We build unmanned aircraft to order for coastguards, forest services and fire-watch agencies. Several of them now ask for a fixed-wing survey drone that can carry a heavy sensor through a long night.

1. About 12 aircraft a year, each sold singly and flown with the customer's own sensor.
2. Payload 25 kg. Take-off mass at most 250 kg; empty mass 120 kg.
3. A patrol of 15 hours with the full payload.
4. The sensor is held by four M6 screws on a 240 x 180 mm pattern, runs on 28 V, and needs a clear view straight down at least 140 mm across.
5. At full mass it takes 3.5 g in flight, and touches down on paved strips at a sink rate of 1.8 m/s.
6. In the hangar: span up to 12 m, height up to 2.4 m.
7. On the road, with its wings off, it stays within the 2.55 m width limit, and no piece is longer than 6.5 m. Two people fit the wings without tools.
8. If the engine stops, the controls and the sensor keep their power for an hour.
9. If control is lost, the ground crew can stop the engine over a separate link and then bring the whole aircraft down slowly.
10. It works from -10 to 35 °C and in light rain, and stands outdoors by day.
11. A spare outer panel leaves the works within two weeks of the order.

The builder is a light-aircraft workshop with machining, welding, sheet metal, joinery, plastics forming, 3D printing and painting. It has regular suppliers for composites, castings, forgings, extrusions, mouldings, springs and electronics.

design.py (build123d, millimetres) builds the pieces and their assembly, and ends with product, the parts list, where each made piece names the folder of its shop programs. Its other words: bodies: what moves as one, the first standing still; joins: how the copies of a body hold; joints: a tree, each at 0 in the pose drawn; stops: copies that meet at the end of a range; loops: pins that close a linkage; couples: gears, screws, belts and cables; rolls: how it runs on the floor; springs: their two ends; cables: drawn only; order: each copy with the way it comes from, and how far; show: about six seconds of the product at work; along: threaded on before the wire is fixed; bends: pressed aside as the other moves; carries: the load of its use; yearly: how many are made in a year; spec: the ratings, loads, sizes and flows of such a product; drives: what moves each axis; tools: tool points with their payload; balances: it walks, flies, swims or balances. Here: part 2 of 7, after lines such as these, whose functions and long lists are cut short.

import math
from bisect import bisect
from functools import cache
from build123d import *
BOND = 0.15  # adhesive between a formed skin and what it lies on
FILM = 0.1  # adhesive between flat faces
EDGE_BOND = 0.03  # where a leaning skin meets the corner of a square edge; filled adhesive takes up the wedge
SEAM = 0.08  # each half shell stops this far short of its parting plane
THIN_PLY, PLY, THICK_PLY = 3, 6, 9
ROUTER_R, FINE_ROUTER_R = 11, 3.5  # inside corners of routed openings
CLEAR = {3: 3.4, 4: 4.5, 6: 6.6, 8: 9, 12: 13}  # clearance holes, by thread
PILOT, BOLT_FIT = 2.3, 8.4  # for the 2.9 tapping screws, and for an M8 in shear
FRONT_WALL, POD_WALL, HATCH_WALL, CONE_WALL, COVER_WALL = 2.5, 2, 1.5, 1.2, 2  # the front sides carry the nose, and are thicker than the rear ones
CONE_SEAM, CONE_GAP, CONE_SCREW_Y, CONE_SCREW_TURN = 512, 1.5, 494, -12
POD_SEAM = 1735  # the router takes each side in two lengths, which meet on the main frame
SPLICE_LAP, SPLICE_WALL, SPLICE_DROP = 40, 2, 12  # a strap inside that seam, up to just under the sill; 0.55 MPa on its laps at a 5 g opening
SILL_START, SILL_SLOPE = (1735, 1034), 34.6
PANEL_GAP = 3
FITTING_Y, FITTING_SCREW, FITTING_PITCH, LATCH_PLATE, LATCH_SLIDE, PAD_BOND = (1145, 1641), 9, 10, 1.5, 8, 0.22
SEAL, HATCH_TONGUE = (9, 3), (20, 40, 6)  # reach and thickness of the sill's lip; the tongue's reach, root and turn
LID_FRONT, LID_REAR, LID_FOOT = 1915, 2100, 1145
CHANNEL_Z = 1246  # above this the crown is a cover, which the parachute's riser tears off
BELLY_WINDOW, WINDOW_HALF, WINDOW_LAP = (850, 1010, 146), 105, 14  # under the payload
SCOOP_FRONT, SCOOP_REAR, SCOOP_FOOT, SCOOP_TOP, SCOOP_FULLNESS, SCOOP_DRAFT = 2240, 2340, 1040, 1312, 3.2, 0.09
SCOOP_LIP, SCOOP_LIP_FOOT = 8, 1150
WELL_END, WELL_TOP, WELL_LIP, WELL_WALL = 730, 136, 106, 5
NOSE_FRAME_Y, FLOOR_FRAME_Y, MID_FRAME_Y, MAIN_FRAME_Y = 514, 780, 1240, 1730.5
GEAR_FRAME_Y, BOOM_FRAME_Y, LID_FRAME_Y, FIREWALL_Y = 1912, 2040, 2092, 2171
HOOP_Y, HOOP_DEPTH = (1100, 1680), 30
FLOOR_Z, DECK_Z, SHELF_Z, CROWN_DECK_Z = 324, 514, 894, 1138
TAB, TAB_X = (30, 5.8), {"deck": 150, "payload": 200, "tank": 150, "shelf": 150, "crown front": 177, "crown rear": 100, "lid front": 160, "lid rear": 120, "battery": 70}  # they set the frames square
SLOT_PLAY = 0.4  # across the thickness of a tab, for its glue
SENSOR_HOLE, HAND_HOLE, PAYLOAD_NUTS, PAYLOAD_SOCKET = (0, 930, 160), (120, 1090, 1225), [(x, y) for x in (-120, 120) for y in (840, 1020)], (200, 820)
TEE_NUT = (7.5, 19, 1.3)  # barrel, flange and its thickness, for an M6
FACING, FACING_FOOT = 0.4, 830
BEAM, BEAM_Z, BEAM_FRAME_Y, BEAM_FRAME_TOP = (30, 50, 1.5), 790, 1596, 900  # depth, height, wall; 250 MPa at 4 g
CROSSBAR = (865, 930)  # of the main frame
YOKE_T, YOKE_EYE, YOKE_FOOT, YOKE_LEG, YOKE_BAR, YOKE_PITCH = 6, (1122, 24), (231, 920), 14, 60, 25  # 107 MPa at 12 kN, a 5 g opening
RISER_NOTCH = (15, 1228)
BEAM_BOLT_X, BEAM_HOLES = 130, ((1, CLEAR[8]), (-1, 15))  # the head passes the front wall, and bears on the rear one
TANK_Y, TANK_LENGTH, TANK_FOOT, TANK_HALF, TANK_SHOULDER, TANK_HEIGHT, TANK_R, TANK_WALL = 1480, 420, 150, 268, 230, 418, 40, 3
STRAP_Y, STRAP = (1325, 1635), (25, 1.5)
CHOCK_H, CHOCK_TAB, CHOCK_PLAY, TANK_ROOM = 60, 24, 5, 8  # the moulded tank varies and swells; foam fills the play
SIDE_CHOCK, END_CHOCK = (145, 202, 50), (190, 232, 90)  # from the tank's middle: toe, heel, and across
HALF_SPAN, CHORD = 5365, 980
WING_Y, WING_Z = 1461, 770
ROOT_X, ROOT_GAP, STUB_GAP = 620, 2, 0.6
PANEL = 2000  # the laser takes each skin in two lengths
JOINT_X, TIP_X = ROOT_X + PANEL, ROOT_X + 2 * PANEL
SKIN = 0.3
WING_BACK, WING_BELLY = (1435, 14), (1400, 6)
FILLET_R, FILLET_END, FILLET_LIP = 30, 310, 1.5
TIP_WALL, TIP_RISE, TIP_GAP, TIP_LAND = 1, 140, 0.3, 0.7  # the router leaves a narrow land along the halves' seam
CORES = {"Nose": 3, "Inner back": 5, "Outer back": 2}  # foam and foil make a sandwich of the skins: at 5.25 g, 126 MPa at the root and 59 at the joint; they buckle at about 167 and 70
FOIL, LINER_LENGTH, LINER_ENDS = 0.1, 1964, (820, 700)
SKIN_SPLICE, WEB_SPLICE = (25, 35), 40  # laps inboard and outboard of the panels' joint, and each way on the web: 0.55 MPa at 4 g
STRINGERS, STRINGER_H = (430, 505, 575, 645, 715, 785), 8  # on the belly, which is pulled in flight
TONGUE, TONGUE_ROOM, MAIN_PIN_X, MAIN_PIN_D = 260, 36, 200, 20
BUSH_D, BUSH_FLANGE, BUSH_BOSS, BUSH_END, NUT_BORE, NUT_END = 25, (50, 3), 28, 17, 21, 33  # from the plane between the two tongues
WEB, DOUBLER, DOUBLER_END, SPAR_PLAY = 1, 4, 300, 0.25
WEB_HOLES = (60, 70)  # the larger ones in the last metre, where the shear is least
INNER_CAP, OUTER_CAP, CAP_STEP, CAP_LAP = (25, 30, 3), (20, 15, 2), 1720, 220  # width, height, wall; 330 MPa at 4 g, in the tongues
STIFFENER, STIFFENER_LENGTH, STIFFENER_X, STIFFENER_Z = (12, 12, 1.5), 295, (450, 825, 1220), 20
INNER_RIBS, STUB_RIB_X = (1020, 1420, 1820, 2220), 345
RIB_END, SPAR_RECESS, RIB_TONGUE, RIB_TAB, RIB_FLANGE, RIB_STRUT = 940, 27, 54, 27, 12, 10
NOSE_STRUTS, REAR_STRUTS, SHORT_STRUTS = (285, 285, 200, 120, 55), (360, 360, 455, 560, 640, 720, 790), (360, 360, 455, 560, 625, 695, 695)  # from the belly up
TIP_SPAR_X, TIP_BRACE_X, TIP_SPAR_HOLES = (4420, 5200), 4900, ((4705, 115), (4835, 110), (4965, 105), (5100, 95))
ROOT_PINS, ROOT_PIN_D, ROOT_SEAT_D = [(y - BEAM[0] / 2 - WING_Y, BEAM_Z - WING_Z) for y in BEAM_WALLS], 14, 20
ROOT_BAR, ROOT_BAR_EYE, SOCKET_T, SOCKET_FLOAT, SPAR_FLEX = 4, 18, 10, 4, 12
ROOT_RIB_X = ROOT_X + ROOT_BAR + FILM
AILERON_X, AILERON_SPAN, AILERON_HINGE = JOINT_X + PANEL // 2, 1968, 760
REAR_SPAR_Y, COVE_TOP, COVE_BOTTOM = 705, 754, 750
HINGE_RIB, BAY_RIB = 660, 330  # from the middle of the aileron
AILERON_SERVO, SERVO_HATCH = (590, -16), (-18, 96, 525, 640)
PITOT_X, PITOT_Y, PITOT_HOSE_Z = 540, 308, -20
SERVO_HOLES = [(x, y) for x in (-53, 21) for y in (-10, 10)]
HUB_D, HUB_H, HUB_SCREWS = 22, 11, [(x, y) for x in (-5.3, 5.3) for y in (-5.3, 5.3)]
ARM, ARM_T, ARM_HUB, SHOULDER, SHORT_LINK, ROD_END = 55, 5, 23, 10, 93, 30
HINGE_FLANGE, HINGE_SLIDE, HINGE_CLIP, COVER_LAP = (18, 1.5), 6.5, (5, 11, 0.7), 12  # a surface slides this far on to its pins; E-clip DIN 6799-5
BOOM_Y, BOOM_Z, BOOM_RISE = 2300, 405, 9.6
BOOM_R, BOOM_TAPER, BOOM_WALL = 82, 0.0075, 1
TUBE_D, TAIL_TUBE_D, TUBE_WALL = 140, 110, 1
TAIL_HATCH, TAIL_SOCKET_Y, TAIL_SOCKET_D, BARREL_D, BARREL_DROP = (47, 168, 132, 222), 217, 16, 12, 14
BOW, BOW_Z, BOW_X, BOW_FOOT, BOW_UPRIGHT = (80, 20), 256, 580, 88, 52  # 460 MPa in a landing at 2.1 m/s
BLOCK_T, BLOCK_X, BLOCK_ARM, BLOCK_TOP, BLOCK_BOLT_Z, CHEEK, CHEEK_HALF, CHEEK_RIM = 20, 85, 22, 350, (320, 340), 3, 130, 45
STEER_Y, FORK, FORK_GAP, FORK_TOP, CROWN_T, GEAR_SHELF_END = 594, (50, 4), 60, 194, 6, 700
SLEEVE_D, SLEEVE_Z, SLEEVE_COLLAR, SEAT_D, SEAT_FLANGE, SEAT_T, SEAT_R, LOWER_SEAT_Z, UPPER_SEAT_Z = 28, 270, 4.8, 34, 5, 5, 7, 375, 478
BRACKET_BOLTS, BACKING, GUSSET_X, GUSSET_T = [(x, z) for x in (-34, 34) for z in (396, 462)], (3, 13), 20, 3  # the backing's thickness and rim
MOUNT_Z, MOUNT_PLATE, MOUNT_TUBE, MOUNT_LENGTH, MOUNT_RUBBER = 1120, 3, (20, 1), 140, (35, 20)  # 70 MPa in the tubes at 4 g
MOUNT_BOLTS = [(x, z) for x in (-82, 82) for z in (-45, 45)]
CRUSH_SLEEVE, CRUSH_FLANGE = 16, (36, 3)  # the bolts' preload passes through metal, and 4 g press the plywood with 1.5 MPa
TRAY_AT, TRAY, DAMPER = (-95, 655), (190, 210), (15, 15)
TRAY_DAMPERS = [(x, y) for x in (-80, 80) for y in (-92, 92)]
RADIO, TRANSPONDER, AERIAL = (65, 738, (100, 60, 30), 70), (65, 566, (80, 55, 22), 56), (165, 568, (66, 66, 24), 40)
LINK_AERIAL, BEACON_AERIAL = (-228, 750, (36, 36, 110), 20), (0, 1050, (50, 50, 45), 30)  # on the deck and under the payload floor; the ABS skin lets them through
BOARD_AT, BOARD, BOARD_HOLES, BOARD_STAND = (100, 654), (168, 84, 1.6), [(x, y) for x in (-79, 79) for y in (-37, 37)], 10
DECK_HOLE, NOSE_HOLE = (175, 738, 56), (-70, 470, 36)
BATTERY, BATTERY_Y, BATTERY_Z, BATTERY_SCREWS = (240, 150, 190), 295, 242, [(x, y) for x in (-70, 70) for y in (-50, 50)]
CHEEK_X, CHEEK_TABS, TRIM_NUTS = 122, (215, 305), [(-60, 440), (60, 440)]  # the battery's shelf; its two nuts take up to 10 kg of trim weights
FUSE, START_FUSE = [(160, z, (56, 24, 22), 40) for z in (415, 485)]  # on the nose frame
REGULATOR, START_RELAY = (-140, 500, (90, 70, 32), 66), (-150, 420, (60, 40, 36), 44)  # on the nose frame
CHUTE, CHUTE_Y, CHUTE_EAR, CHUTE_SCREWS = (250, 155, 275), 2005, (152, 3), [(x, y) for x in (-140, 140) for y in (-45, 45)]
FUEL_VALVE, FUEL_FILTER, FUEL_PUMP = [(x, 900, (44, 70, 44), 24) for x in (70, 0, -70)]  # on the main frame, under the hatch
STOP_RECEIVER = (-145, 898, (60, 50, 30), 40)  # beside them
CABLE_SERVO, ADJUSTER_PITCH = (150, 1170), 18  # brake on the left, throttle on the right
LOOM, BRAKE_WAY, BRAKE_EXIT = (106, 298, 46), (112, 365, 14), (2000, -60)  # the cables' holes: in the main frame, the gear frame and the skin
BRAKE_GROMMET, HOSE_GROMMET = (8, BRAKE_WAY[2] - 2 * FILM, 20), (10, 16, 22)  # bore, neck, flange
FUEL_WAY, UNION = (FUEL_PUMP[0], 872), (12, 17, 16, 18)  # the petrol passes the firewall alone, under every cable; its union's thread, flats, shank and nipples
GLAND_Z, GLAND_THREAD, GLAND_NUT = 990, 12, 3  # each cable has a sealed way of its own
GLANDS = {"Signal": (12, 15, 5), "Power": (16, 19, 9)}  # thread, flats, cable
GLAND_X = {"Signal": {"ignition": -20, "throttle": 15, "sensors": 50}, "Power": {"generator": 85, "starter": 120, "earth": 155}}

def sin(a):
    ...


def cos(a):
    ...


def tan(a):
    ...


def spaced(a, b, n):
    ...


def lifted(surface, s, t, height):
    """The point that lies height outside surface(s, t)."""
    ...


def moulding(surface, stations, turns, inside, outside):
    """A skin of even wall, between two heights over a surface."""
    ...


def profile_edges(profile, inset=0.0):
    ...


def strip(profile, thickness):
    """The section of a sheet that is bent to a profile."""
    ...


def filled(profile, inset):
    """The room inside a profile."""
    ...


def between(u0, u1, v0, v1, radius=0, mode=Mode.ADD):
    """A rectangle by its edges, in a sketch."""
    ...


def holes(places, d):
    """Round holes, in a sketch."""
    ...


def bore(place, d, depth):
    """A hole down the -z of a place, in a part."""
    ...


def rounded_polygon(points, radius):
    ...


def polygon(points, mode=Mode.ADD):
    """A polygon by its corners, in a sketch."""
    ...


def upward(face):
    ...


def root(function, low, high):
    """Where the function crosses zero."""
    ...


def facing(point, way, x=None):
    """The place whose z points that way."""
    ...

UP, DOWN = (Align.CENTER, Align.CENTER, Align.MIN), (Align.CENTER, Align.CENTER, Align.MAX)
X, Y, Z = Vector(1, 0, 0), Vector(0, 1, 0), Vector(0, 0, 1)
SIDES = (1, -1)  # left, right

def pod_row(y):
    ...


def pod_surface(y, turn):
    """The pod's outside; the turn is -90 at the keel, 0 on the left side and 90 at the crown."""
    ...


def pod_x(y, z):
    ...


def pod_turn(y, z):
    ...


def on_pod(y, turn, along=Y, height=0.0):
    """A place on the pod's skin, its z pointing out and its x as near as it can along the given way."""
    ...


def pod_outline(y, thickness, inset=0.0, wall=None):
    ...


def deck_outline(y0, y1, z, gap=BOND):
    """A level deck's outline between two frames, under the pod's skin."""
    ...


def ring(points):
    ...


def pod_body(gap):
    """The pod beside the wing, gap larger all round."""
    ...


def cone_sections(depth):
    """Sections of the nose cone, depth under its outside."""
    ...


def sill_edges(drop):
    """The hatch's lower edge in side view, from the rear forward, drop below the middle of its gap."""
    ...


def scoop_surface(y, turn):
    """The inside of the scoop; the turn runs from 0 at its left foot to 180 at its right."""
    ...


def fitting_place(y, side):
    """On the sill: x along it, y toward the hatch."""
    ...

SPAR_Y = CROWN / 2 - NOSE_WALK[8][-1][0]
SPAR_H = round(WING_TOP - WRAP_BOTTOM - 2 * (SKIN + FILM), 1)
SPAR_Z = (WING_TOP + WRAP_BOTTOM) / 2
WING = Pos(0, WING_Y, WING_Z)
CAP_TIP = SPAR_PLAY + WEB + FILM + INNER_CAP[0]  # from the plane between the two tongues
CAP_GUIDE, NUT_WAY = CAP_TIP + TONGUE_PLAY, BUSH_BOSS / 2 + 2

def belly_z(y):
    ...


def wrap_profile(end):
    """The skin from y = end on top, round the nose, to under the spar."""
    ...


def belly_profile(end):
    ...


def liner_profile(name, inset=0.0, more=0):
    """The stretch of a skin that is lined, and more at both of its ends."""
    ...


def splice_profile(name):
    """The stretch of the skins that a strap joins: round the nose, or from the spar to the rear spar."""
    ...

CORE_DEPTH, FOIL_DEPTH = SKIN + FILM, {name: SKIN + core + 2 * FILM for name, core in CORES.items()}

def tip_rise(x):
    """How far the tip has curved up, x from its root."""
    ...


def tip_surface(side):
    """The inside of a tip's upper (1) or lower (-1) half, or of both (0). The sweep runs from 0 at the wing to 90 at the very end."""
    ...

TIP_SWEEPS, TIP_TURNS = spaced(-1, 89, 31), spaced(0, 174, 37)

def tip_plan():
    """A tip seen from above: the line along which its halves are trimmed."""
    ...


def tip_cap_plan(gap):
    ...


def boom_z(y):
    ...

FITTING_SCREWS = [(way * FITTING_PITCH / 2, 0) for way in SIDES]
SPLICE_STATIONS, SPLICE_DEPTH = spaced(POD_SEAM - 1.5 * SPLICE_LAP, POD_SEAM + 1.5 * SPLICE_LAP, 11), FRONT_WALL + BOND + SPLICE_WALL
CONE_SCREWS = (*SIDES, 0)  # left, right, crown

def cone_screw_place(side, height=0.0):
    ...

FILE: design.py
def make_nose_cone():
    with BuildPart() as cone:
        add(Solid.make_loft([ring(points) for points in cone_sections(0)]))
        add(Solid.make_loft([ring(points) for points in cone_sections(CONE_WALL)]), mode=Mode.SUBTRACT)
        split(bisect_by=Plane.XZ.offset(CONE_GAP / 2 - CONE_SEAM), keep=Keep.TOP)
        for side in CONE_SCREWS:
            bore(cone_screw_place(side, 3), CLEAR[4], 9)
    return cone.part


CONE_RING_Y = NOSE_FRAME_Y - FILM - THICK_PLY


def make_cone_ring():
    """Bonded to the nose frame; the cone's rim slides over it"""
    with BuildPart() as spigot:
        with BuildSketch():
            add(upward(pod_outline(CONE_RING_Y, THICK_PLY, 0.15)))
            add(pod_outline(CONE_RING_Y, THICK_PLY, 12), mode=Mode.SUBTRACT)
            for side in CONE_SCREWS:
                with Locations(tuple(cone_screw_place(side, -20).position)[::2]):
                    RectangleRounded(26, 40, 6, 0 if side else 90)
            between(-110, 110, 0, 215, mode=Mode.SUBTRACT)
        extrude(amount=THICK_PLY)
    return spigot.part


def cone_lug(side):
    """Bonded to the cone's ring; its top lies under the cone."""
    seat = Plane(cone_screw_place(side, -CONE_WALL - BOND))
    aft = Vector(seat.x_dir.Y, seat.z_dir.Y)
    corner = Vector((CONE_RING_Y - FILM - seat.origin.Y) / aft.X, 0)
    with BuildPart() as lug:
        with BuildSketch(Plane.XZ):
            polygon([(-8, 0), corner, corner + aft.cross(Z) * 28, (-8, -12)])
        extrude(amount=9, both=True)
        bore(Pos(), 5, 10)
    return lug.part


@cache
def make_cone_lug():
    return cone_lug(1)


def make_crown_lug():
    return cone_lug(0)


LID_TURNS, LID_STATIONS, LID_CORNER = spaced(36, 144, 25), spaced(LID_FRONT - 20, LID_REAR + 20, 8), 14


def lid_outline():
    """Plan of the parachute's lid, whose corners clear the round corners of its opening"""
    left = [(pod_x(y, LID_FOOT + PANEL_GAP / 2), y) for y in (LID_FRONT + PANEL_GAP / 2, LID_REAR - PANEL_GAP / 2)]
    (x0, y0), (x1, y1) = left
    left = [(x0 - LID_CORNER, y0), (x0 + 10, y0 + LID_CORNER + 10), (x1 + 16, y1 - LID_CORNER - 16), (x1 - LID_CORNER, y1)]
    return upward(Face(Wire.make_polygon(left + [(-x, y) for x, y in left[::-1]])))


def make_parachute_lid():
    with BuildPart() as lid:
        add(moulding(pod_surface, LID_STATIONS, LID_TURNS, -POD_WALL, 0))
        extrude(Plane.XY.offset(LID_FOOT + PANEL_GAP / 2) * lid_outline(), 200, mode=Mode.INTERSECT)
    return lid.part


def make_riser_cover():
    """Lies on the skins' cut edges, between the hatch and the lid"""
    with BuildPart() as cover:
        add(moulding(pod_surface, spaced(POD_SEAM - 20, LID_FRONT + 20, 8), spaced(68, 112, 13), -POD_WALL, 0))
        with BuildSketch(Plane.XY.offset(CHANNEL_Z + BOND)):
            between(-200, 200, POD_SEAM + SEAM, LID_FRONT)
        extrude(amount=50, mode=Mode.INTERSECT)
    return cover.part


WINDOW_STATIONS, WINDOW_TURNS, WINDOW_DEPTH = spaced(BELLY_WINDOW[0] - 40, BELLY_WINDOW[1] + 40, 7), spaced(-118, -62, 15), FRONT_WALL + BOND


def make_belly_window():
    """Bonded inside the skins; the payload looks down through it"""
    with BuildPart() as pane:
        add(moulding(pod_surface, WINDOW_STATIONS, WINDOW_TURNS, -WINDOW_DEPTH - COVER_WALL, -WINDOW_DEPTH))
        with BuildSketch():
            between(-WINDOW_HALF, WINDOW_HALF, BELLY_WINDOW[0] - WINDOW_LAP, BELLY_WINDOW[1] + WINDOW_LAP)
        extrude(amount=FLOOR_Z, mode=Mode.INTERSECT)
    return pane.part


@cache
def sill_line():
    """The middle of the hatch's gap in side view, and the share of it at which it crosses the crown."""
    sill = Wire(sill_edges(0))
    return sill, root(lambda t: (sill @ t).Y - pod_row((sill @ t).X)[0], 0.9, 1)


def sill_seal(side):
    """A T section: its stem fills the gap, one arm is bonded behind the sill, and the hatch seats on the other. It is notched at the latches"""
    (sill, front), (reach, thickness), stem = sill_line(), SEAL, PANEL_GAP / 2 - FILM
    foot = -FRONT_WALL - PAD_BOND - thickness
    outline = [(-reach, foot), (reach, foot), (reach, -HATCH_WALL - PAD_BOND), (stem, -HATCH_WALL - PAD_BOND), (stem, -0.3), (-stem, -0.3), (-stem, foot + thickness), (-reach, foot + thickness)]
    rear, sections = root(lambda t: (sill @ t).X - MAIN_FRAME_Y + PLY + reach, 0, 0.5), []
    for t in [front - (front - rear) * sin(turn) ** 2 for turn in spaced(0.25, 84, 55)]:
        point, way = sill @ t, sill % t
        place = Plane(on_pod(point.X, pod_turn(point.X, point.Y)))
        across, out = Vector(0, way.Y, -way.X), place.z_dir
        along_skin, along_cut = across - out * across.dot(out), out - across * out.dot(across)
        sections.append(Wire.make_polygon([place.origin + along_skin * (a / along_skin.dot(across)) + along_cut * (h / along_cut.dot(out)) for a, h in outline]))
    with BuildPart() as seal:
        add(Solid.make_loft(sections))
        with Locations(*[fitting_place(y, 1) * Pos(0, way * (reach + 2.5)) for y in FITTING_Y for way in SIDES]):
            Box(32, 2 * reach, 20, mode=Mode.SUBTRACT)
        if side < 0:
            mirror(about=Plane.YZ, mode=Mode.REPLACE)
    return seal.part


def make_left_seal():
    return sill_seal(1)


def make_right_seal():
    return sill_seal(-1)


HATCH_NOSE = sill_line()[0] @ sill_line()[1]


def make_hatch_tongue():
    """Bonded under the hatch's nose; it is slid under the skin and its seal before the hatch is lowered"""
    (reach, length, turn), y, top = HATCH_TONGUE, HATCH_NOSE.X, FRONT_WALL + SEAL[1] + 0.5
    with BuildPart() as tongue:
        add(moulding(pod_surface, spaced(y - reach, y + length, 5), spaced(90 - turn, 90 + turn, 7), -top - 4, -HATCH_WALL - BOND))
        add(moulding(pod_surface, spaced(y - reach - 5, y + SEAL[0] + 2, 5), spaced(88 - turn, 92 + turn, 7), -top, 1), mode=Mode.SUBTRACT)
    return tongue.part


SCOOP_TURNS, SCOOP_STATIONS = spaced(-3, 183, 47), spaced(SCOOP_FRONT - 15, SCOOP_REAR + 15, 5)


def make_scoop():
    with BuildPart() as scoop:
        add(moulding(scoop_surface, SCOOP_STATIONS, SCOOP_TURNS, 0, COVER_WALL))
        with BuildSketch(Plane.XY.offset(SCOOP_FOOT)):
            between(-300, 300, SCOOP_FRONT, SCOOP_REAR)
        extrude(amount=400, mode=Mode.INTERSECT)
    return scoop.part


def scoop_section(y, depth, foot):
    """The room inside the scoop above a level, depth under its inner face."""
    first = root(lambda turn: scoop_surface(y, turn)[2] - foot, 0, 90)
    arch = Edge.make_spline([lifted(scoop_surface, y, turn, -depth)[::2] for turn in spaced(first, 180 - first, 25)])
    return upward(Face(Wire([arch, Edge.make_line(arch @ 1, arch @ 0)])))


def make_scoop_lip():
    """The round rim of the intake."""
    outside, inside = scoop_section(SCOOP_FRONT, -COVER_WALL, SCOOP_LIP_FOOT), scoop_section(SCOOP_FRONT, SCOOP_LIP - COVER_WALL, SCOOP_LIP_FOOT - 20)
    with BuildPart() as lip:
        extrude(outside - inside, SCOOP_LIP, dir=Z)
        fillet(lip.edges().group_by(Axis.Z)[-1].filter_by(GeomType.BSPLINE), 0.4 * SCOOP_LIP)
    return lip.part


def make_wheel_skirt():
    """The lip round the nose wheel's well."""
    front, rear = CONE_SEAM + CONE_GAP, WELL_END - ROUTER_R
    with BuildPart() as skirt:
        with BuildSketch(Plane.XY.offset(WELL_LIP)):
            for inset, mode in ((0, Mode.ADD), (WELL_WALL, Mode.SUBTRACT)):
                left = [(pod_x(y, WELL_TOP) - inset, y) for y in (front - inset, (front + rear) / 2, rear - inset)]
                right = [(-x, y) for x, y in left]
                edges = [Edge.make_three_point_arc(*left), Edge.make_line(left[2], right[2]), Edge.make_three_point_arc(*right), Edge.make_line(right[0], left[0])]
                add(upward(Face(Wire(edges))), mode=mode)
        extrude(amount=WELL_TOP - BOND - WELL_LIP)
    return skirt.part


def root_fillet(side):
    """The blend between the pod and the wing's nose, fading out over and under the spar."""
    def outside(point):
        return Vector(pod_x(point.Y, point.Z), point.Y, point.Z)

    nose = Wire(profile_edges(wrap_profile(CHORD))[2:])
    first, last = (root(lambda t: (nose @ t).X - end, *span) for end, span in ((FILLET_END, (0, 0.5)), (FILLET_END - 15, (0.5, 1))))
    tip = root(lambda t: (nose % t).X, 0.3, 0.7)
    sections = []
    for share in spaced(-1, 1, 35):
        t = tip + (last - tip if share > 0 else tip - first) * (0.3 * share + 0.7 * share ** 3)
        point, out = Vector(0, WING_Y + (nose @ t).X, WING_Z + (nose @ t).Y), Vector(0, (nose % t).Y, -(nose % t).X)
        radius = FILLET_R * (1 - 0.75 * abs(share) ** 7)
        corner, on_side = outside(point), outside(point + out * radius)
        on_wing = corner + X * radius
        a, b = on_wing + out * FILLET_LIP, on_side + X * FILLET_LIP
        hollow = Edge.make_bezier(a, corner + (out + X) * FILLET_LIP, b)
        sections.append(Wire([*Wire.make_polygon([b, on_side - 2 * X, corner - 2 * X - 2 * out, on_wing - 2 * out, a], close=False).edges(), hollow]))
    with BuildPart() as blend:
        add(Solid.make_loft(sections))
        extrude(WING * (Plane.YZ * filled(wrap_profile(CHORD), -FILM)), ROOT_X, dir=X, mode=Mode.SUBTRACT)
        add(pod_body(BOND), mode=Mode.SUBTRACT)
        if side < 0:
            mirror(about=Plane.YZ, mode=Mode.REPLACE)
    return blend.part


def make_left_root_fillet():
    return root_fillet(1)


def make_right_root_fillet():
    return root_fillet(-1)


@cache
def make_latch_pad():
    """Bonded behind the skin, for the screws of a latch or its keeper"""
    with BuildPart() as pad:
        with BuildSketch():
            RectangleRounded(FITTING_PITCH + 10, 12, 3)
            holes(FITTING_SCREWS, PILOT)
        extrude(amount=-10)
    return pad.part


def latch_plate(above, length):
    """The half of a latch that is screwed on below (-1) or above (1) the sill."""
    with BuildPart() as half:
        with BuildSketch():
            between(-length / 2, length / 2, *sorted((above * PANEL_GAP / 2, above * 5.5)), 1.5)
            between(-FITTING_PITCH, FITTING_PITCH, *sorted((above * PANEL_GAP / 2, above * (FITTING_SCREW + 4))), 3)
            holes(shifted(FITTING_SCREWS, 0, above * FITTING_SCREW), 3.2)
        extrude(amount=LATCH_PLATE)
    return half.part


@cache
def make_hatch_latch():
    return latch_plate(-1, 56)


@cache
def make_latch_keeper():
    return latch_plate(1, 30)


@cache
def make_latch_slider():
    """Slid along the sill against its detent, it lets go of the keeper."""
    with BuildPart() as slider:
        with BuildSketch():
            SlotOverall(54, 10)
        extrude(amount=8)
        fillet(slider.edges().group_by(Axis.Z)[-1], 4)
        with Locations((0, 0, 7)):
            Box(1, 11, 2, align=UP, mode=Mode.SUBTRACT)
    return slider.part


# ---------------------------------------------------------------- frames, decks and beams

def window(y, levels, margin, radius=25):
    """An opening in a frame, margin inside the skin at each level."""
    left = [(pod_x(y, z) - margin, z) for z in levels]
    add(rounded_polygon(left + [(-x, z) for x, z in left[::-1]], radius), mode=Mode.SUBTRACT)


def boom_hole(y, thickness, d):
    """Lets a sloping round pass a square-cut frame."""
    with Locations((0, boom_z(y + thickness / 2))):
        SlotOverall(d / cos(BOOM_RISE) + thickness * tan(BOOM_RISE) + 2 * FILM, d + 2 * FILM, 90, mode=Mode.SUBTRACT)


def unit_screws(*units):
    return [(x + side * apart / 2, y) for x, y, _, apart in units for side in SIDES]


def tabs(name, y, way):
    """Two tabs on a deck's edge, in a sketch."""
    for side in SIDES:
        between(side * TAB_X[name] - TAB[0] / 2, side * TAB_X[name] + TAB[0] / 2, *sorted((y - way, y + way * TAB[1])))


def slots(name, z, thickness=PLY):
    """Their slots in a frame."""
    with Locations(*[(side * TAB_X[name], z + thickness / 2) for side in SIDES]):
        Rectangle(TAB[0] + 2 * FILM, thickness + SLOT_PLAY, mode=Mode.SUBTRACT)


def deck(front, rear, z, *names, gap=BOND):
    """A level deck between two frames' faces, with its tabs, in a sketch."""
    add(upward(deck_outline(front + FILM, rear - FILM, z, gap)))
    tabs(names[0], front + FILM, -1)
    tabs(names[-1], rear - FILM, 1)


BOW_TOP = BOW_Z + BOW[1] / 2
BLOCK_BOLTS = [(side * BLOCK_X, z) for side in SIDES for z in BLOCK_BOLT_Z]
YOKE_WAY = (Vector(YOKE_FOOT) - Vector(0, YOKE_EYE[0])).normalized()
YOKE_BOLTS = [(side * (YOKE_FOOT[0] + k * YOKE_PITCH * YOKE_WAY.X), YOKE_FOOT[1] + k * YOKE_PITCH * YOKE_WAY.Y) for side in SIDES for k in (-1, 0, 1)]
NOSE_UNITS, MAIN_UNITS = (FUSE, START_FUSE, REGULATOR, START_RELAY), (FUEL_VALVE, FUEL_FILTER, FUEL_PUMP, STOP_RECEIVER)
DECK_UNITS = (RADIO, TRANSPONDER, AERIAL, LINK_AERIAL)
BRAKE_WAYS = [(side * BRAKE_WAY[0], BRAKE_WAY[1]) for side in SIDES]
BEAM_BOLTS = [(side * BEAM_BOLT_X, BEAM_Z) for side in SIDES]
ENGINE_BOLTS = [(x, MOUNT_Z + z) for x, z in MOUNT_BOLTS]
CABLE_X, CABLE_Z = CABLE_SERVO[0] - ARM, FLOOR_Z + PLY - HUB_H - ARM_T - SHOULDER / 2
ADJUSTERS = [CABLE_X + side * ADJUSTER_PITCH / 2 for side in SIDES] + [-CABLE_X]  # left brake, right brake, throttle
TANK_Z = FLOOR_Z + THICK_PLY


def make_nose_frame():
    with BuildPart() as frame:
        with BuildSketch():
            add(upward(pod_outline(NOSE_FRAME_Y, THICK_PLY)))
            between(-62, 62, 0, 215, 30, Mode.SUBTRACT)
            window(NOSE_FRAME_Y, (DECK_Z + 30, 600, 650), 40, 20)
            holes(BRACKET_BOLTS, CLEAR[6])
            holes(unit_screws(*NOSE_UNITS), CLEAR[4])
            holes([NOSE_HOLE[:2]], NOSE_HOLE[2])
            between(-85, 85, BATTERY_Z + 20, LOWER_SEAT_Z - 20, 20, Mode.SUBTRACT)
            slots("deck", DECK_Z)
            holes([(side * 172, 335) for side in SIDES], 55)
            slots("battery", BATTERY_Z - PLY)
            with Locations(*[(side * (CHEEK_X + PLY / 2), z) for side in SIDES for z in CHEEK_TABS]):
                Rectangle(PLY + SLOT_PLAY, TAB[0] + 2 * FILM, mode=Mode.SUBTRACT)
        extrude(amount=THICK_PLY)
    return frame.part


def make_floor_frame():
    with BuildPart() as frame:
        with BuildSketch():
            add(upward(pod_outline(FLOOR_FRAME_Y, PLY)))
            between(-400, 400, 585, 1300, mode=Mode.SUBTRACT)
            window(FLOOR_FRAME_Y, (DECK_Z + 22, 640), 45)
            window(FLOOR_FRAME_Y, (FLOOR_Z + 22, DECK_Z - 20), 40, 20)
            window(FLOOR_FRAME_Y, (175, FLOOR_Z - 24), 50)
            slots("deck", DECK_Z)
            slots("payload", FLOOR_Z)
        extrude(amount=PLY)
    return frame.part


def make_mid_frame():
    with BuildPart() as frame:
        with BuildSketch():
            add(upward(pod_outline(MID_FRAME_Y, PLY)))
            between(-400, 400, 675, 1300, mode=Mode.SUBTRACT)
            window(MID_FRAME_Y, (FLOOR_Z + 45, 530, 740), 42)
            window(MID_FRAME_Y, (215, CABLE_Z - 18), 60, 20)
            holes([(x, CABLE_Z) for x in ADJUSTERS], CLEAR[8])
            slots("payload", FLOOR_Z)
            slots("tank", FLOOR_Z, THICK_PLY)
        extrude(amount=PLY)
    return frame.part


def make_beam_frame():
    """Stands astride the tank, and hangs the pod's sides on the front cross beam."""
    with BuildPart() as frame:
        with BuildSketch():
            add(upward(pod_outline(BEAM_FRAME_Y, PLY)))
            between(-400, 400, TANK_Z + FILM, BEAM_FRAME_TOP, mode=Mode.INTERSECT)
            add(rounded_polygon([(x, TANK_Z + z) for x, z in tank_section(-TANK_ROOM, TANK_R)], TANK_R), mode=Mode.SUBTRACT)
            window(BEAM_FRAME_Y, (BEAM_Z + BEAM[1] / 2 + 5, BEAM_FRAME_TOP + 50), 40)
            holes(BEAM_BOLTS, CLEAR[8])
        extrude(amount=PLY)
    return frame.part


def make_main_frame():
    """Under the sill it lies on the pod's splices, and over it on the rear sides."""
    upper = [(YOKE_FOOT[0] - 90, CROSSBAR[1])] + [(pod_x(MAIN_FRAME_Y, z) - 52, z) for z in (1010, 1110, 1195)]
    with BuildPart() as frame:
        with BuildSketch():
            add(upward(pod_outline(MAIN_FRAME_Y, THICK_PLY, wall=POD_WALL)))
            between(-400, 400, 0, SILL_START[1], mode=Mode.SUBTRACT)
            add(upward(pod_outline(MAIN_FRAME_Y, THICK_PLY, wall=SPLICE_DEPTH - FILM)))
            window(MAIN_FRAME_Y, (410, 560, 700, CROSSBAR[0]), 48, 15)
            add(rounded_polygon(upper + [(-x, z) for x, z in upper[::-1]], 25), mode=Mode.SUBTRACT)
            boom_hole(MAIN_FRAME_Y, THICK_PLY, TUBE_D)
            holes([(side * LOOM[0], LOOM[1]) for side in SIDES], LOOM[2])
            holes(YOKE_BOLTS, CLEAR[6])
            holes(unit_screws(*MAIN_UNITS), CLEAR[4])
            slots("tank", FLOOR_Z, THICK_PLY)
            slots("crown front", CROWN_DECK_Z)
        extrude(amount=THICK_PLY)
    return frame.part


def make_riser_yoke():
    """Bolted and bonded behind the main frame, over the centre of gravity; the aircraft hangs from its eye. Its top bar bears aft on the crown deck."""
    z, d = YOKE_EYE
    with BuildPart() as yoke:
        with BuildSketch():
            with Locations((0, z)):
                Circle(d / 2 + YOKE_LEG)
            between(-YOKE_BAR, YOKE_BAR, z + d / 2, z + d / 2 + YOKE_LEG + 1, 4)
            for side in SIDES:
                lean, foot = side * math.degrees(math.atan(YOKE_WAY.Y / YOKE_WAY.X)), Vector(side * YOKE_FOOT[0], YOKE_FOOT[1])
                with Locations((foot + Vector(0, z)) / 2):
                    Rectangle((foot - Vector(0, z)).length, YOKE_LEG, lean)
                with Locations(foot):
                    SlotCenterToCenter(2 * YOKE_PITCH, 3 * YOKE_LEG, lean)
            holes([(0, z)], d + 2 * FILM)
            holes(YOKE_BOLTS, CLEAR[6])
        extrude(amount=YOKE_T)
    return yoke.part


def make_fairlead():
    r = YOKE_EYE[1] / 2
    return turned([(r - 4, 0), (r - 3, 2), (r - 1, 3), (r, 3), (r, -YOKE_T), (r + 3, -YOKE_T), (r + 3, -YOKE_T - 3), (r - 1, -YOKE_T - 3), (r - 3, -YOKE_T - 2), (r - 4, -YOKE_T)])


def make_gear_frame():
    with BuildPart() as frame:
        with BuildSketch():
            add(upward(pod_outline(GEAR_FRAME_Y, PLY)))
            window(GEAR_FRAME_Y, (480, 670, SHELF_Z - 42), 45)
            holes([FUEL_WAY], HOSE_GROMMET[1] + 2 * FILM)
            window(GEAR_FRAME_Y, (SHELF_Z + 35, 1030, CROWN_DECK_Z - 22), 45)
            between(-RISER_NOTCH[0], RISER_NOTCH[0], RISER_NOTCH[1], 1300, 8, Mode.SUBTRACT)
            window(GEAR_FRAME_Y, (CROWN_DECK_Z + 26, 1208), 45, 12)
            boom_hole(GEAR_FRAME_Y, PLY, TUBE_D)
            holes(BLOCK_BOLTS, CLEAR[8])
            holes(BRAKE_WAYS, BRAKE_WAY[2])
            slots("shelf", SHELF_Z)
            slots("crown rear", CROWN_DECK_Z)
            slots("lid front", CROWN_DECK_Z)
        extrude(amount=PLY)
    return frame.part


def make_boom_frame():
    with BuildPart() as frame:
        with BuildSketch():
            add(upward(pod_outline(BOOM_FRAME_Y, PLY)))
            between(-400, 400, SHELF_Z - FILM, 1300, mode=Mode.SUBTRACT)
            window(BOOM_FRAME_Y, (500, 650, SHELF_Z - 42), 42)
            holes([FUEL_WAY], HOSE_GROMMET[1] + 2 * FILM)
            boom_hole(BOOM_FRAME_Y, PLY, TUBE_D)
            holes(BLOCK_BOLTS, CLEAR[8])
        extrude(amount=PLY)
    return frame.part


def cheek(y, ways):
    """A ring round the boom's tube, bonded to a frame; spreads the load of the gear blocks' screws."""
    with BuildPart() as ring_plate:
        with BuildSketch():
            add(upward(pod_outline(y, CHEEK, 0.5)))
            between(-CHEEK_HALF, CHEEK_HALF, 0, boom_z(y) + TUBE_D / 2 + CHEEK_RIM, 70, Mode.INTERSECT)
            boom_hole(y, CHEEK, TUBE_D)
            holes(BLOCK_BOLTS, BOLT_FIT)
            if ways:
                holes(ways, BRAKE_WAY[2])
        extrude(amount=CHEEK)
    return ring_plate.part


def make_gear_cheek():
    return cheek(GEAR_FRAME_Y + PLY, BRAKE_WAYS)


def make_boom_cheek():
    return cheek(BOOM_FRAME_Y - CHEEK, [])


def make_spar_guide():
    """Between the main frame and the gear frame; bears on the tongues' caps and middle blocks from both sides, and lets them bend. The notch passes a pin's nut."""
    y, z, half = WING_Y + SPAR_Y, WING_Z + SPAR_Z, SPAR_H / 2 + SPAR_FLEX
    front, middle, rear = MAIN_FRAME_Y + THICK_PLY + FILM, y + TONGUE_ROOM + 20, GEAR_FRAME_Y - FILM
    with BuildPart() as guide:
        with BuildSketch():
            polygon([(front, z - half - 20), (middle, z - half - 20), (rear, SHELF_Z - 30), (rear, z + half + 20), (front, z + half + 20)])
            between(y - CAP_GUIDE, y + CAP_GUIDE, z - half, z + half, 4, Mode.SUBTRACT)
            between(y, y + TONGUE_ROOM, z - NUT_WAY, z + NUT_WAY, 4, Mode.SUBTRACT)
        extrude(amount=PLY)
    return guide.part


def hoop(y, foot, wall=None):
    with BuildPart() as arch:
        with BuildSketch():
            add(upward(pod_outline(y, PLY, wall=wall)))
            add(pod_outline(y, PLY, HOOP_DEPTH), mode=Mode.SUBTRACT)
            between(-400, 400, foot, 1300, mode=Mode.INTERSECT)
        extrude(amount=PLY)
    return arch.part


def make_lid_frame():
    return hoop(LID_FRAME_Y, CROWN_DECK_Z + PLY + FILM)


def make_front_hoop():
    return hoop(HOOP_Y[0], 625, wall=HATCH_WALL)


def make_rear_hoop():
    return hoop(HOOP_Y[1], 1020, wall=HATCH_WALL)


def firewall_holes(bolts):
    holes(ENGINE_BOLTS, bolts)
    holes([FUEL_WAY], UNION[0] + 0.5)
    for kind, lines in GLAND_X.items():
        holes([(x, GLAND_Z) for x in lines.values()], GLANDS[kind][0] + 0.5)


def make_firewall():
    with BuildPart() as frame:
        with BuildSketch():
            add(upward(pod_outline(FIREWALL_Y, PLY)))
            with Locations((0, boom_z(FIREWALL_Y + PLY))):
                Ellipse(BOOM_R + FILM / 2, BOOM_R / cos(BOOM_RISE) + FILM / 2, mode=Mode.SUBTRACT)
            between(-200, 200, 0, boom_z(FIREWALL_Y) + 20, mode=Mode.SUBTRACT)
            firewall_holes(CRUSH_SLEEVE + 2 * FILM)
            holes(BEAM_BOLTS, CLEAR[8])
            slots("shelf", SHELF_Z)
            slots("lid rear", CROWN_DECK_Z)
        extrude(amount=PLY)
    return frame.part


def make_firewall_facing():
    with BuildPart() as facing:
        with BuildSketch():
            add(upward(pod_outline(FIREWALL_Y, PLY, 1)))
            between(-400, 400, 0, FACING_FOOT, mode=Mode.SUBTRACT)
            firewall_holes(CLEAR[8])
        extrude(amount=FACING)
    return facing.part


def servo_holes(place):
    """The hole for a servo's hub and its four screws, in a sketch."""
    with Locations(place):
        holes([(0, 0)], HUB_D + 2)
        holes(SERVO_HOLES, CLEAR[4])


def shifted(places, x, y):
    return [(x + u, y + v) for u, v in places]


def make_deck():
    with BuildPart() as board:
        with BuildSketch():
            deck(NOSE_FRAME_Y + THICK_PLY, FLOOR_FRAME_Y, DECK_Z, "deck")
            holes(shifted(TRAY_DAMPERS, *TRAY_AT) + unit_screws(*DECK_UNITS), CLEAR[4])
            holes(shifted(BOARD_HOLES, *BOARD_AT), CLEAR[3])
            holes([DECK_HOLE[:2]], DECK_HOLE[2])
            holes([(side * 216, TRAY_AT[1]) for side in SIDES], 46)
            with Locations(TRAY_AT):
                RectangleRounded(TRAY[0] - 30, TRAY[1] - 50, 30, mode=Mode.SUBTRACT)
            with Locations(BOARD_AT):
                SlotOverall(BOARD[0] - 30, BOARD[1] - 20, mode=Mode.SUBTRACT)
        extrude(amount=PLY)
    return board.part


GEAR_SHELF_Z = LOWER_SEAT_Z - FILM - THIN_PLY


def make_gear_shelf():
    """Roofs the wheel's well, and takes the nose leg's drag into the pod's sides. These lean out, and glue fills the wedge over its lower edges."""
    with BuildPart() as shelf:
        with BuildSketch():
            add(upward(deck_outline(NOSE_FRAME_Y + THICK_PLY + FILM, GEAR_SHELF_END, GEAR_SHELF_Z, EDGE_BOND)))
            holes([(0, STEER_Y)], SEAT_D + 8)
        extrude(amount=THIN_PLY)
    return shelf.part


def make_payload_floor():
    """The sensor looks through the round hole; through the other a hand reaches the servos' arms and the cables' adjusters."""
    with BuildPart() as floor:
        with BuildSketch():
            deck(FLOOR_FRAME_Y + PLY, MID_FRAME_Y, FLOOR_Z, "payload", gap=EDGE_BOND)
            for side in SIDES:
                servo_holes(Location((side * CABLE_SERVO[0], CABLE_SERVO[1]), 90))
            holes([SENSOR_HOLE[:2]], SENSOR_HOLE[2])
            between(-HAND_HOLE[0], *HAND_HOLE, 25, Mode.SUBTRACT)
            holes([(side * 185, y) for side in SIDES for y in (SENSOR_HOLE[1], 1050)], 75)
            holes([(side * 208, CABLE_SERVO[1] - 16) for side in SIDES] + [(-PAYLOAD_SOCKET[0], PAYLOAD_SOCKET[1] + 16)], 54)
            holes(PAYLOAD_NUTS, TEE_NUT[0] + FILM)
            holes([PAYLOAD_SOCKET], TAIL_SOCKET_D + 2 * FILM)
            holes(unit_screws(BEACON_AERIAL), CLEAR[4])
        extrude(amount=PLY)
    return floor.part


def chock_places(chock, turn):
    """In plan, two on each of two opposite faces of the tank."""
    return [Pos(0, TANK_Y) * Rot(0, 0, turn + half) * Pos(0, side * chock[2]) for half in (0, 180) for side in SIDES]


def make_tank_floor():
    splice = POD_SEAM - SPLICE_LAP - 1
    with BuildPart() as floor:
        with BuildSketch():
            deck(MID_FRAME_Y + PLY, MAIN_FRAME_Y, FLOOR_Z, "tank")
            between(-400, 400, splice, MAIN_FRAME_Y - FILM, mode=Mode.SUBTRACT)
            add(upward(deck_outline(splice, MAIN_FRAME_Y - FILM, FLOOR_Z, 2 * BOND + SPLICE_WALL)))
            with Locations(*[(side * (TANK_FOOT + 1), y) for side in SIDES for y in STRAP_Y]):
                RectangleRounded(12, STRAP[0] + 4, 2, mode=Mode.SUBTRACT)
            for chock, turn in ((SIDE_CHOCK, 0), (END_CHOCK, 90)):
                with Locations(*[place * Pos(sum(chock[:2]) / 2, 0) for place in chock_places(chock, turn)]):
                    Rectangle(CHOCK_TAB + 2 * FILM, THICK_PLY + 2 * FILM, mode=Mode.SUBTRACT)
            holes([(0, TANK_Y)], 130)
            holes([(side * 100, TANK_Y + y) for side in SIDES for y in (-100, 100)], 75)
            holes([(0, TANK_Y + y) for y in (-150, 135)], 85)
            holes([(side * 200, TANK_Y - 110) for side in SIDES], 45)
            between(-TUBE_D / 2 - 2, TUBE_D / 2 + 2, MAIN_FRAME_Y - 45, 1800, 15, Mode.SUBTRACT)
        extrude(amount=THICK_PLY)
    return floor.part


def make_parachute_shelf():
    with BuildPart() as shelf:
        with BuildSketch():
            deck(GEAR_FRAME_Y + PLY, FIREWALL_Y, SHELF_Z, "shelf")
            between(-90, 90, CHUTE_Y - 52, CHUTE_Y + 25, 25, Mode.SUBTRACT)
            between(-160, 160, LID_FRAME_Y - 5, FIREWALL_Y - 18, 15, Mode.SUBTRACT)
            holes([(side * 197, CHUTE_Y - 10) for side in SIDES], 60)
        extrude(amount=PLY)
    return shelf.part

def make_crown_deck():
    """With the lid deck, takes the riser's pull aft into the skins."""
    face = MAIN_FRAME_Y + THICK_PLY
    with BuildPart() as crown:
        with BuildSketch():
            deck(face, GEAR_FRAME_Y, CROWN_DECK_Z, "crown front", "crown rear", gap=FILM / 2)
            between(-YOKE_BAR - 1, YOKE_BAR + 1, 0, face + YOKE_T + 2 * FILM, mode=Mode.SUBTRACT)
            between(-10, 10, 0, face + 35, 8, Mode.SUBTRACT)
            holes([(side * 115, (face + GEAR_FRAME_Y) / 2 - 10) for side in SIDES], 105)
        extrude(amount=PLY)
    return crown.part


def make_lid_deck():
    """Round the parachute's canister, which is screwed to it from above and lifts out through the lid."""
    with BuildPart() as rim:
        with BuildSketch():
            deck(GEAR_FRAME_Y + PLY, FIREWALL_Y, CROWN_DECK_Z, "lid front", "lid rear", gap=FILM / 2)
            between(-CHUTE[0] / 2 - 1, CHUTE[0] / 2 + 1, 0, CHUTE_Y + CHUTE[1] / 2 + 1, 5, Mode.SUBTRACT)
            between(-90, 90, LID_FRAME_Y + 15, FIREWALL_Y - 15, 15, Mode.SUBTRACT)
            holes(shifted(CHUTE_SCREWS, 0, CHUTE_Y), TEE_NUT[0] + FILM)
        extrude(amount=PLY)
    return rim.part


@cache
def make_cross_beam():
    depth, height, wall = BEAM
    with BuildPart() as beam:
        with BuildSketch(Plane.YZ):
            Rectangle(depth, height)
            Rectangle(depth - 2 * wall, height - 2 * wall, mode=Mode.SUBTRACT)
        extrude(amount=ROOT_X - ROOT_GAP, both=True)
        for side in SIDES:
            for way, d in BEAM_HOLES:
                bore(facing((side * BEAM_BOLT_X, way * depth / 2, 0), Y * way), d, wall)
    return beam.part


def root_socket(slot):
    """Bonded into the end of a cross beam; takes a root pin."""
    depth, height, wall = BEAM
    with BuildPart() as socket:
        with BuildSketch():
            RectangleRounded(depth - 2 * (wall + FILM), height - 2 * (wall + FILM), 1)
            if slot:
                SlotCenterToCenter(slot, ROOT_PIN_D + 0.15, mode=Mode.SUBTRACT)
            else:
                holes([(0, 0)], ROOT_PIN_D)
        extrude(amount=SOCKET_T)
    return socket.part


@cache
def make_root_socket():
    return root_socket(0)


@cache
def make_slotted_socket():
    """The rear pin floats fore and aft, so that the beams' spacing need not match the pins'."""
    return root_socket(SOCKET_FLOAT)


# ---------------------------------------------------------------- wing skins

def rolled(profile, length):
    """A sheet rolled to a profile, with its middle at x = 0, in a part."""
    extrude(Plane.YZ * strip(profile, SKIN), length / 2, both=True)


def cut_through(x0, x1, y0, y1, radius=0, z0=-200, z1=200):
    """An opening seen from above, in a part."""
    with BuildSketch(Plane.XY.offset(z0)) as opening:
        between(x0, x1, y0, y1, radius)
    extrude(opening.sketch, z1 - z0, mode=Mode.SUBTRACT)


def wing_skin(profile):
    with BuildPart() as skin:
        rolled(profile, PANEL - 2 * FILM)
    return skin.part


@cache
def make_inner_wrap():
    return wing_skin(wrap_profile(CHORD))


@cache
def make_inner_belly():
    return wing_skin(belly_profile(CHORD))


@cache
def make_outer_wrap():
    return wing_skin(wrap_profile(COVE_TOP))


def liner(name, depth, thickness):
    """A layer under a wing's skin"""
    with BuildPart() as layer:
        extrude(Plane.YZ * strip(liner_profile(name, depth), thickness), LINER_LENGTH / 2, both=True)
    return layer.part


def liner_core(name):
    return liner(name, CORE_DEPTH, CORES[name])


def liner_foil(name):
    return liner(name, FOIL_DEPTH[name], FOIL)


@cache
def make_nose_core():
    return liner_core("Nose")


@cache
def make_nose_foil():
    return liner_foil("Nose")


@cache
def make_inner_back_core():
    return liner_core("Inner back")


@cache
def make_inner_back_foil():
    return liner_foil("Inner back")


@cache
def make_outer_back_core():
    return liner_core("Outer back")


@cache
def make_outer_back_foil():
    return liner_foil("Outer back")


def skin_splice(name):
    """Bonded under the inner and the outer skin, it closes the torsion box across their joint"""
    with BuildPart() as splice:
        rolled(splice_profile(name), sum(SKIN_SPLICE))
    return splice.part


@cache
def make_nose_splice():
    return skin_splice("Nose")


@cache
def make_back_splice():
    return skin_splice("Back")


@cache
def make_belly_splice():
    return skin_splice("Belly")


@cache
def make_stringer():
    with BuildPart() as stringer:
        with BuildSketch():
            between(-LINER_LENGTH / 2, LINER_LENGTH / 2, 0, STRINGER_H)
        extrude(amount=THIN_PLY)
    return stringer.part


AILERON_ARM_X = PLY / 2 - HUB_H  # the face of the servo's hub
SERVO_COVER = Pos(0, AILERON_SERVO[0], belly_z(AILERON_SERVO[0])) * Rot(WING_BELLY[1], 0, 0)
COVER_SCREWS = [(x + way * COVER_LAP / 2, y - AILERON_SERVO[0] - end * COVER_LAP) for x, way in zip(SERVO_HATCH, (-1, 1)) for y, end in zip(SERVO_HATCH[2:], (-1, 1))]


@cache
def make_outer_belly():
    with BuildPart() as skin:
        rolled(belly_profile(COVE_BOTTOM), PANEL - 2 * FILM)
        cut_through(*SERVO_HATCH, 8)
        cut_through(AILERON_ARM_X - ARM_T - HINGE_SLIDE - 1.5, AILERON_ARM_X + 1.5, COVE_BOTTOM - 19, CHORD, 2)
        for x, y in COVER_SCREWS:
            bore(SERVO_COVER * Pos(x, y, 1), CLEAR[3], 2)
    return skin.part


@cache
def make_servo_cover():
    """Lies on the belly's rear flat, its origin under the servo's axis"""
    x0, x1, y0, y1 = SERVO_HATCH
    with BuildPart() as cover:
        with BuildSketch():
            between(x0 - COVER_LAP, x1 + COVER_LAP, y0 - AILERON_SERVO[0] - COVER_LAP, y1 - AILERON_SERVO[0] + COVER_LAP, COVER_LAP)
            holes(COVER_SCREWS, CLEAR[3])
            between(AILERON_ARM_X - ARM_T - 1.5, AILERON_ARM_X + 1.5, -30, 30, 3, Mode.SUBTRACT)
        extrude(amount=SKIN)
    return cover.part


def stub_skin(profile, side):
    with BuildPart() as skin:
        extrude(Plane.YZ.offset(SEAM) * strip(profile, SKIN), ROOT_X - ROOT_GAP - SEAM, dir=X)
        add(WING.inverse() * pod_body(STUB_GAP), mode=Mode.SUBTRACT)
        add(skin.solids().sort_by(SortBy.VOLUME)[-1], mode=Mode.REPLACE)
        if side < 0:
            mirror(about=Plane.YZ, mode=Mode.REPLACE)
        else:
            bore(Pos(PITOT_X, PITOT_Y), 10, 100)
    return skin.part


def make_left_stub_wrap():
    return stub_skin(wrap_profile(CHORD), 1)


def make_right_stub_wrap():
    return stub_skin(wrap_profile(CHORD), -1)


def make_left_stub_belly():
    return stub_skin(belly_profile(CHORD), 1)


def make_right_stub_belly():
    return stub_skin(belly_profile(CHORD), -1)


def tip_outline():
    with BuildSketch() as outline:
        add(upward(tip_plan()))
        between(TIP_GAP, 900, -100, 1100, mode=Mode.INTERSECT)
        add(tip_cap_plan(0), mode=Mode.SUBTRACT)
    return outline.sketch


def tip_half(level, side):
    """The upper (1) or lower (-1) half of a tip."""
    with BuildPart() as half:
        add(moulding(tip_surface(level), TIP_SWEEPS, TIP_TURNS, 0, level * TIP_WALL))
        extrude(tip_outline(), 300, both=True, mode=Mode.INTERSECT)
        if side < 0:
            mirror(about=Plane.YZ, mode=Mode.REPLACE)
    return half.part


def make_left_tip_top():
    return tip_half(1, 1)


def make_right_tip_top():
    return tip_half(1, -1)


def make_left_tip_bottom():
    return tip_half(-1, 1)


def make_right_tip_bottom():
    return tip_half(-1, -1)


def tip_cap(side):
    with BuildPart() as cap:
        add(moulding(tip_surface(0), spaced(42, 74, 17), spaced(-95, 95, 39), 0, TIP_WALL))
        extrude(tip_cap_plan(BOND), 300, both=True, mode=Mode.INTERSECT)
        if side < 0:
            mirror(about=Plane.YZ, mode=Mode.REPLACE)
    return cap.part


def make_left_tip_cap():
    return tip_cap(1)


def make_right_tip_cap():
    return tip_cap(-1)


# ---------------------------------------------------------------- spars and ribs

OUTER_RIBS = (-HINGE_RIB, -BAY_RIB, BAY_RIB, HINGE_RIB)
JOINT_RIB_X, STOP_X = JOINT_X - FILM - THIN_PLY / 2, STUB_RIB_X + THIN_PLY + FILM
RIB_STATIONS = [(ROOT_RIB_X + PLY / 2, PLY), *((x, THIN_PLY) for x in (*INNER_RIBS, JOINT_RIB_X)),
                *((AILERON_X + x, THIN_PLY) for x in OUTER_RIBS), (AILERON_X, PLY), (TIP_X - THIN_PLY / 2, THIN_PLY)]
MAIN_PINS = [(side * MAIN_PIN_X, 0) for side in SIDES]
DOUBLER_FACE = SPAR_PLAY + WEB + FILM + DOUBLER


def spar_web(start, end):
    stations = sorted(x for x, _ in RIB_STATIONS)
    with BuildPart() as web:
        with BuildSketch():
            between(start, end, -SPAR_H / 2, SPAR_H / 2)
            for x, thickness in RIB_STATIONS:
                between(x - thickness / 2 - FILM, x + thickness / 2 + FILM, -RIB_TAB - FILM, RIB_TAB + FILM, mode=Mode.SUBTRACT)
            between(ROOT_X - FILM, ROOT_RIB_X, -RIB_TAB - FILM, RIB_TAB + FILM, mode=Mode.SUBTRACT)
            holes(MAIN_PINS, BUSH_D + 0.4)
            for a, b in zip(stations[2:], stations[3:]):
                holes([(x, 0) for x in spaced(a, b, 5)[1:-1]], WEB_HOLES[a >= AILERON_X])
        extrude(amount=WEB)
    return web.part


@cache
def make_inner_web():
    return spar_web(-TONGUE, JOINT_X - FILM)


@cache
def make_outer_web():
    return spar_web(JOINT_X + FILM, TIP_X)


@cache
def make_web_splice():
    """Between the outer caps, across the webs' joint; the slot is for the joint ribs' tabs."""
    with BuildPart() as splice:
        with BuildSketch():
            with Locations((JOINT_X, 0)):
                RectangleRounded(2 * WEB_SPLICE, SPAR_H - 2 * OUTER_CAP[1] - 1, 4)
            with Locations((JOINT_RIB_X, 0)):
                Rectangle(THIN_PLY + 2 * FILM, 2 * (RIB_TAB + FILM), mode=Mode.SUBTRACT)
        extrude(amount=WEB)
    return splice.part


@cache
def make_doubler():
    height = SPAR_H / 2 - INNER_CAP[1] - FILM
    with BuildPart() as doubler:
        with BuildSketch():
            between(-TONGUE, DOUBLER_END, -height, height, 6)
            holes(MAIN_PINS, BUSH_D)
            holes([(x, 0) for x in spaced(-MAIN_PIN_X, MAIN_PIN_X, 5)[1:-1]], 60)
        extrude(amount=DOUBLER)
    return doubler.part


INNER_CAP_X, OUTER_CAP_X = (-TONGUE, CAP_STEP), (CAP_STEP - CAP_LAP, TIP_X)


def spar_cap(width, height, wall, start, end):
    with BuildPart() as cap:
        with BuildSketch(Plane.YZ):
            between(0, width, 0, wall)
            between(0, wall, 0, height)
        extrude(amount=(end - start) / 2, both=True)
    return cap.part


@cache
def make_inner_cap():
    """Its mitred ends lead the tongue in between the guides."""
    (width, height, _), half = INNER_CAP, (INNER_CAP_X[1] - INNER_CAP_X[0]) / 2
    with BuildPart() as cap:
        add(spar_cap(*INNER_CAP, *INNER_CAP_X))
        with BuildSketch():
            polygon([(-half, 0), (half, 0), (half - width, width), (width - half, width)])
        extrude(amount=height, mode=Mode.INTERSECT)
    return cap.part


def channel_block(floor):
    """Fills a tongue's channel from cap to cap, flush with their tips, in a sketch."""
    _, height, wall = INNER_CAP
    flange, leg = SPAR_H / 2 - wall - FILM, SPAR_H / 2 - height - FILM
    between(max(floor, CAP_TIP - INNER_CAP[0] + wall + FILM), CAP_TIP, -flange, flange)
    between(floor, CAP_TIP, -leg, leg)


@cache
def make_tongue_block():
    """On the doubler: in the middle, where the spar guide bears, and beside each pin."""
    with BuildPart() as block:
        with BuildSketch():
            channel_block(DOUBLER_FACE + FILM)
        extrude(amount=THICK_PLY)
    return block.part


@cache
def make_stop_block():
    """On the web, between the spar stop and the cap stop; it bridges the stiffener."""
    width, height, _ = STIFFENER
    with BuildPart() as block:
        with BuildSketch():
            channel_block(CAP_TIP - INNER_CAP[0])
            between(0, CAP_TIP - INNER_CAP[0] + width + FILM, STIFFENER_Z - FILM, STIFFENER_Z + height + FILM, mode=Mode.SUBTRACT)
        extrude(amount=THICK_PLY)
    return block.part


@cache
def make_outer_cap():
    return spar_cap(*OUTER_CAP, *OUTER_CAP_X)


@cache
def make_web_stiffener():
    """Along the pressed half of the web, which it keeps from buckling."""
    return spar_cap(*STIFFENER, 0, STIFFENER_LENGTH)


TIP_SPAR_ROOM = SPAR_PLAY + WEB + THIN_PLY + 2 * FILM


def tip_height(level, x, y):
    """What a bonded piece may reach under a tip's upper (1) or lower (-1) half, x from the aircraft's middle."""
    surface = tip_surface(level)
    sweep = root(lambda sweep: surface(sweep, 0)[0] + TIP_X - x, 0, 90)
    return surface(sweep, root(lambda turn: surface(sweep, turn)[1] - y, 0, 174))[2] - level * BOND


def inside_tip(level, x):
    """The same over the spar, from the spar's middle."""
    return level * min(level * tip_height(level, x, SPAR_Y + way * TIP_SPAR_ROOM) for way in SIDES) - SPAR_Z


@cache
def make_tip_brace():
    """A rib halfway along the tip, behind its spar."""
    with BuildPart() as brace:
        with BuildSketch():
            with BuildLine():
                upper, lower = (Spline([(y, tip_height(level, TIP_BRACE_X - level * THIN_PLY / 2, y)) for y in spaced(SPAR_Y + TIP_SPAR_ROOM, RIB_END - 40, 16)]) for level in SIDES)
                for end in (0, 1):
                    Line(upper @ end, lower @ end)
            make_face()
            with Locations((0, tip_rise(TIP_BRACE_X - TIP_X))):
                truss(REAR_STRUTS)
        extrude(amount=THIN_PLY, dir=Z)
    return brace.part
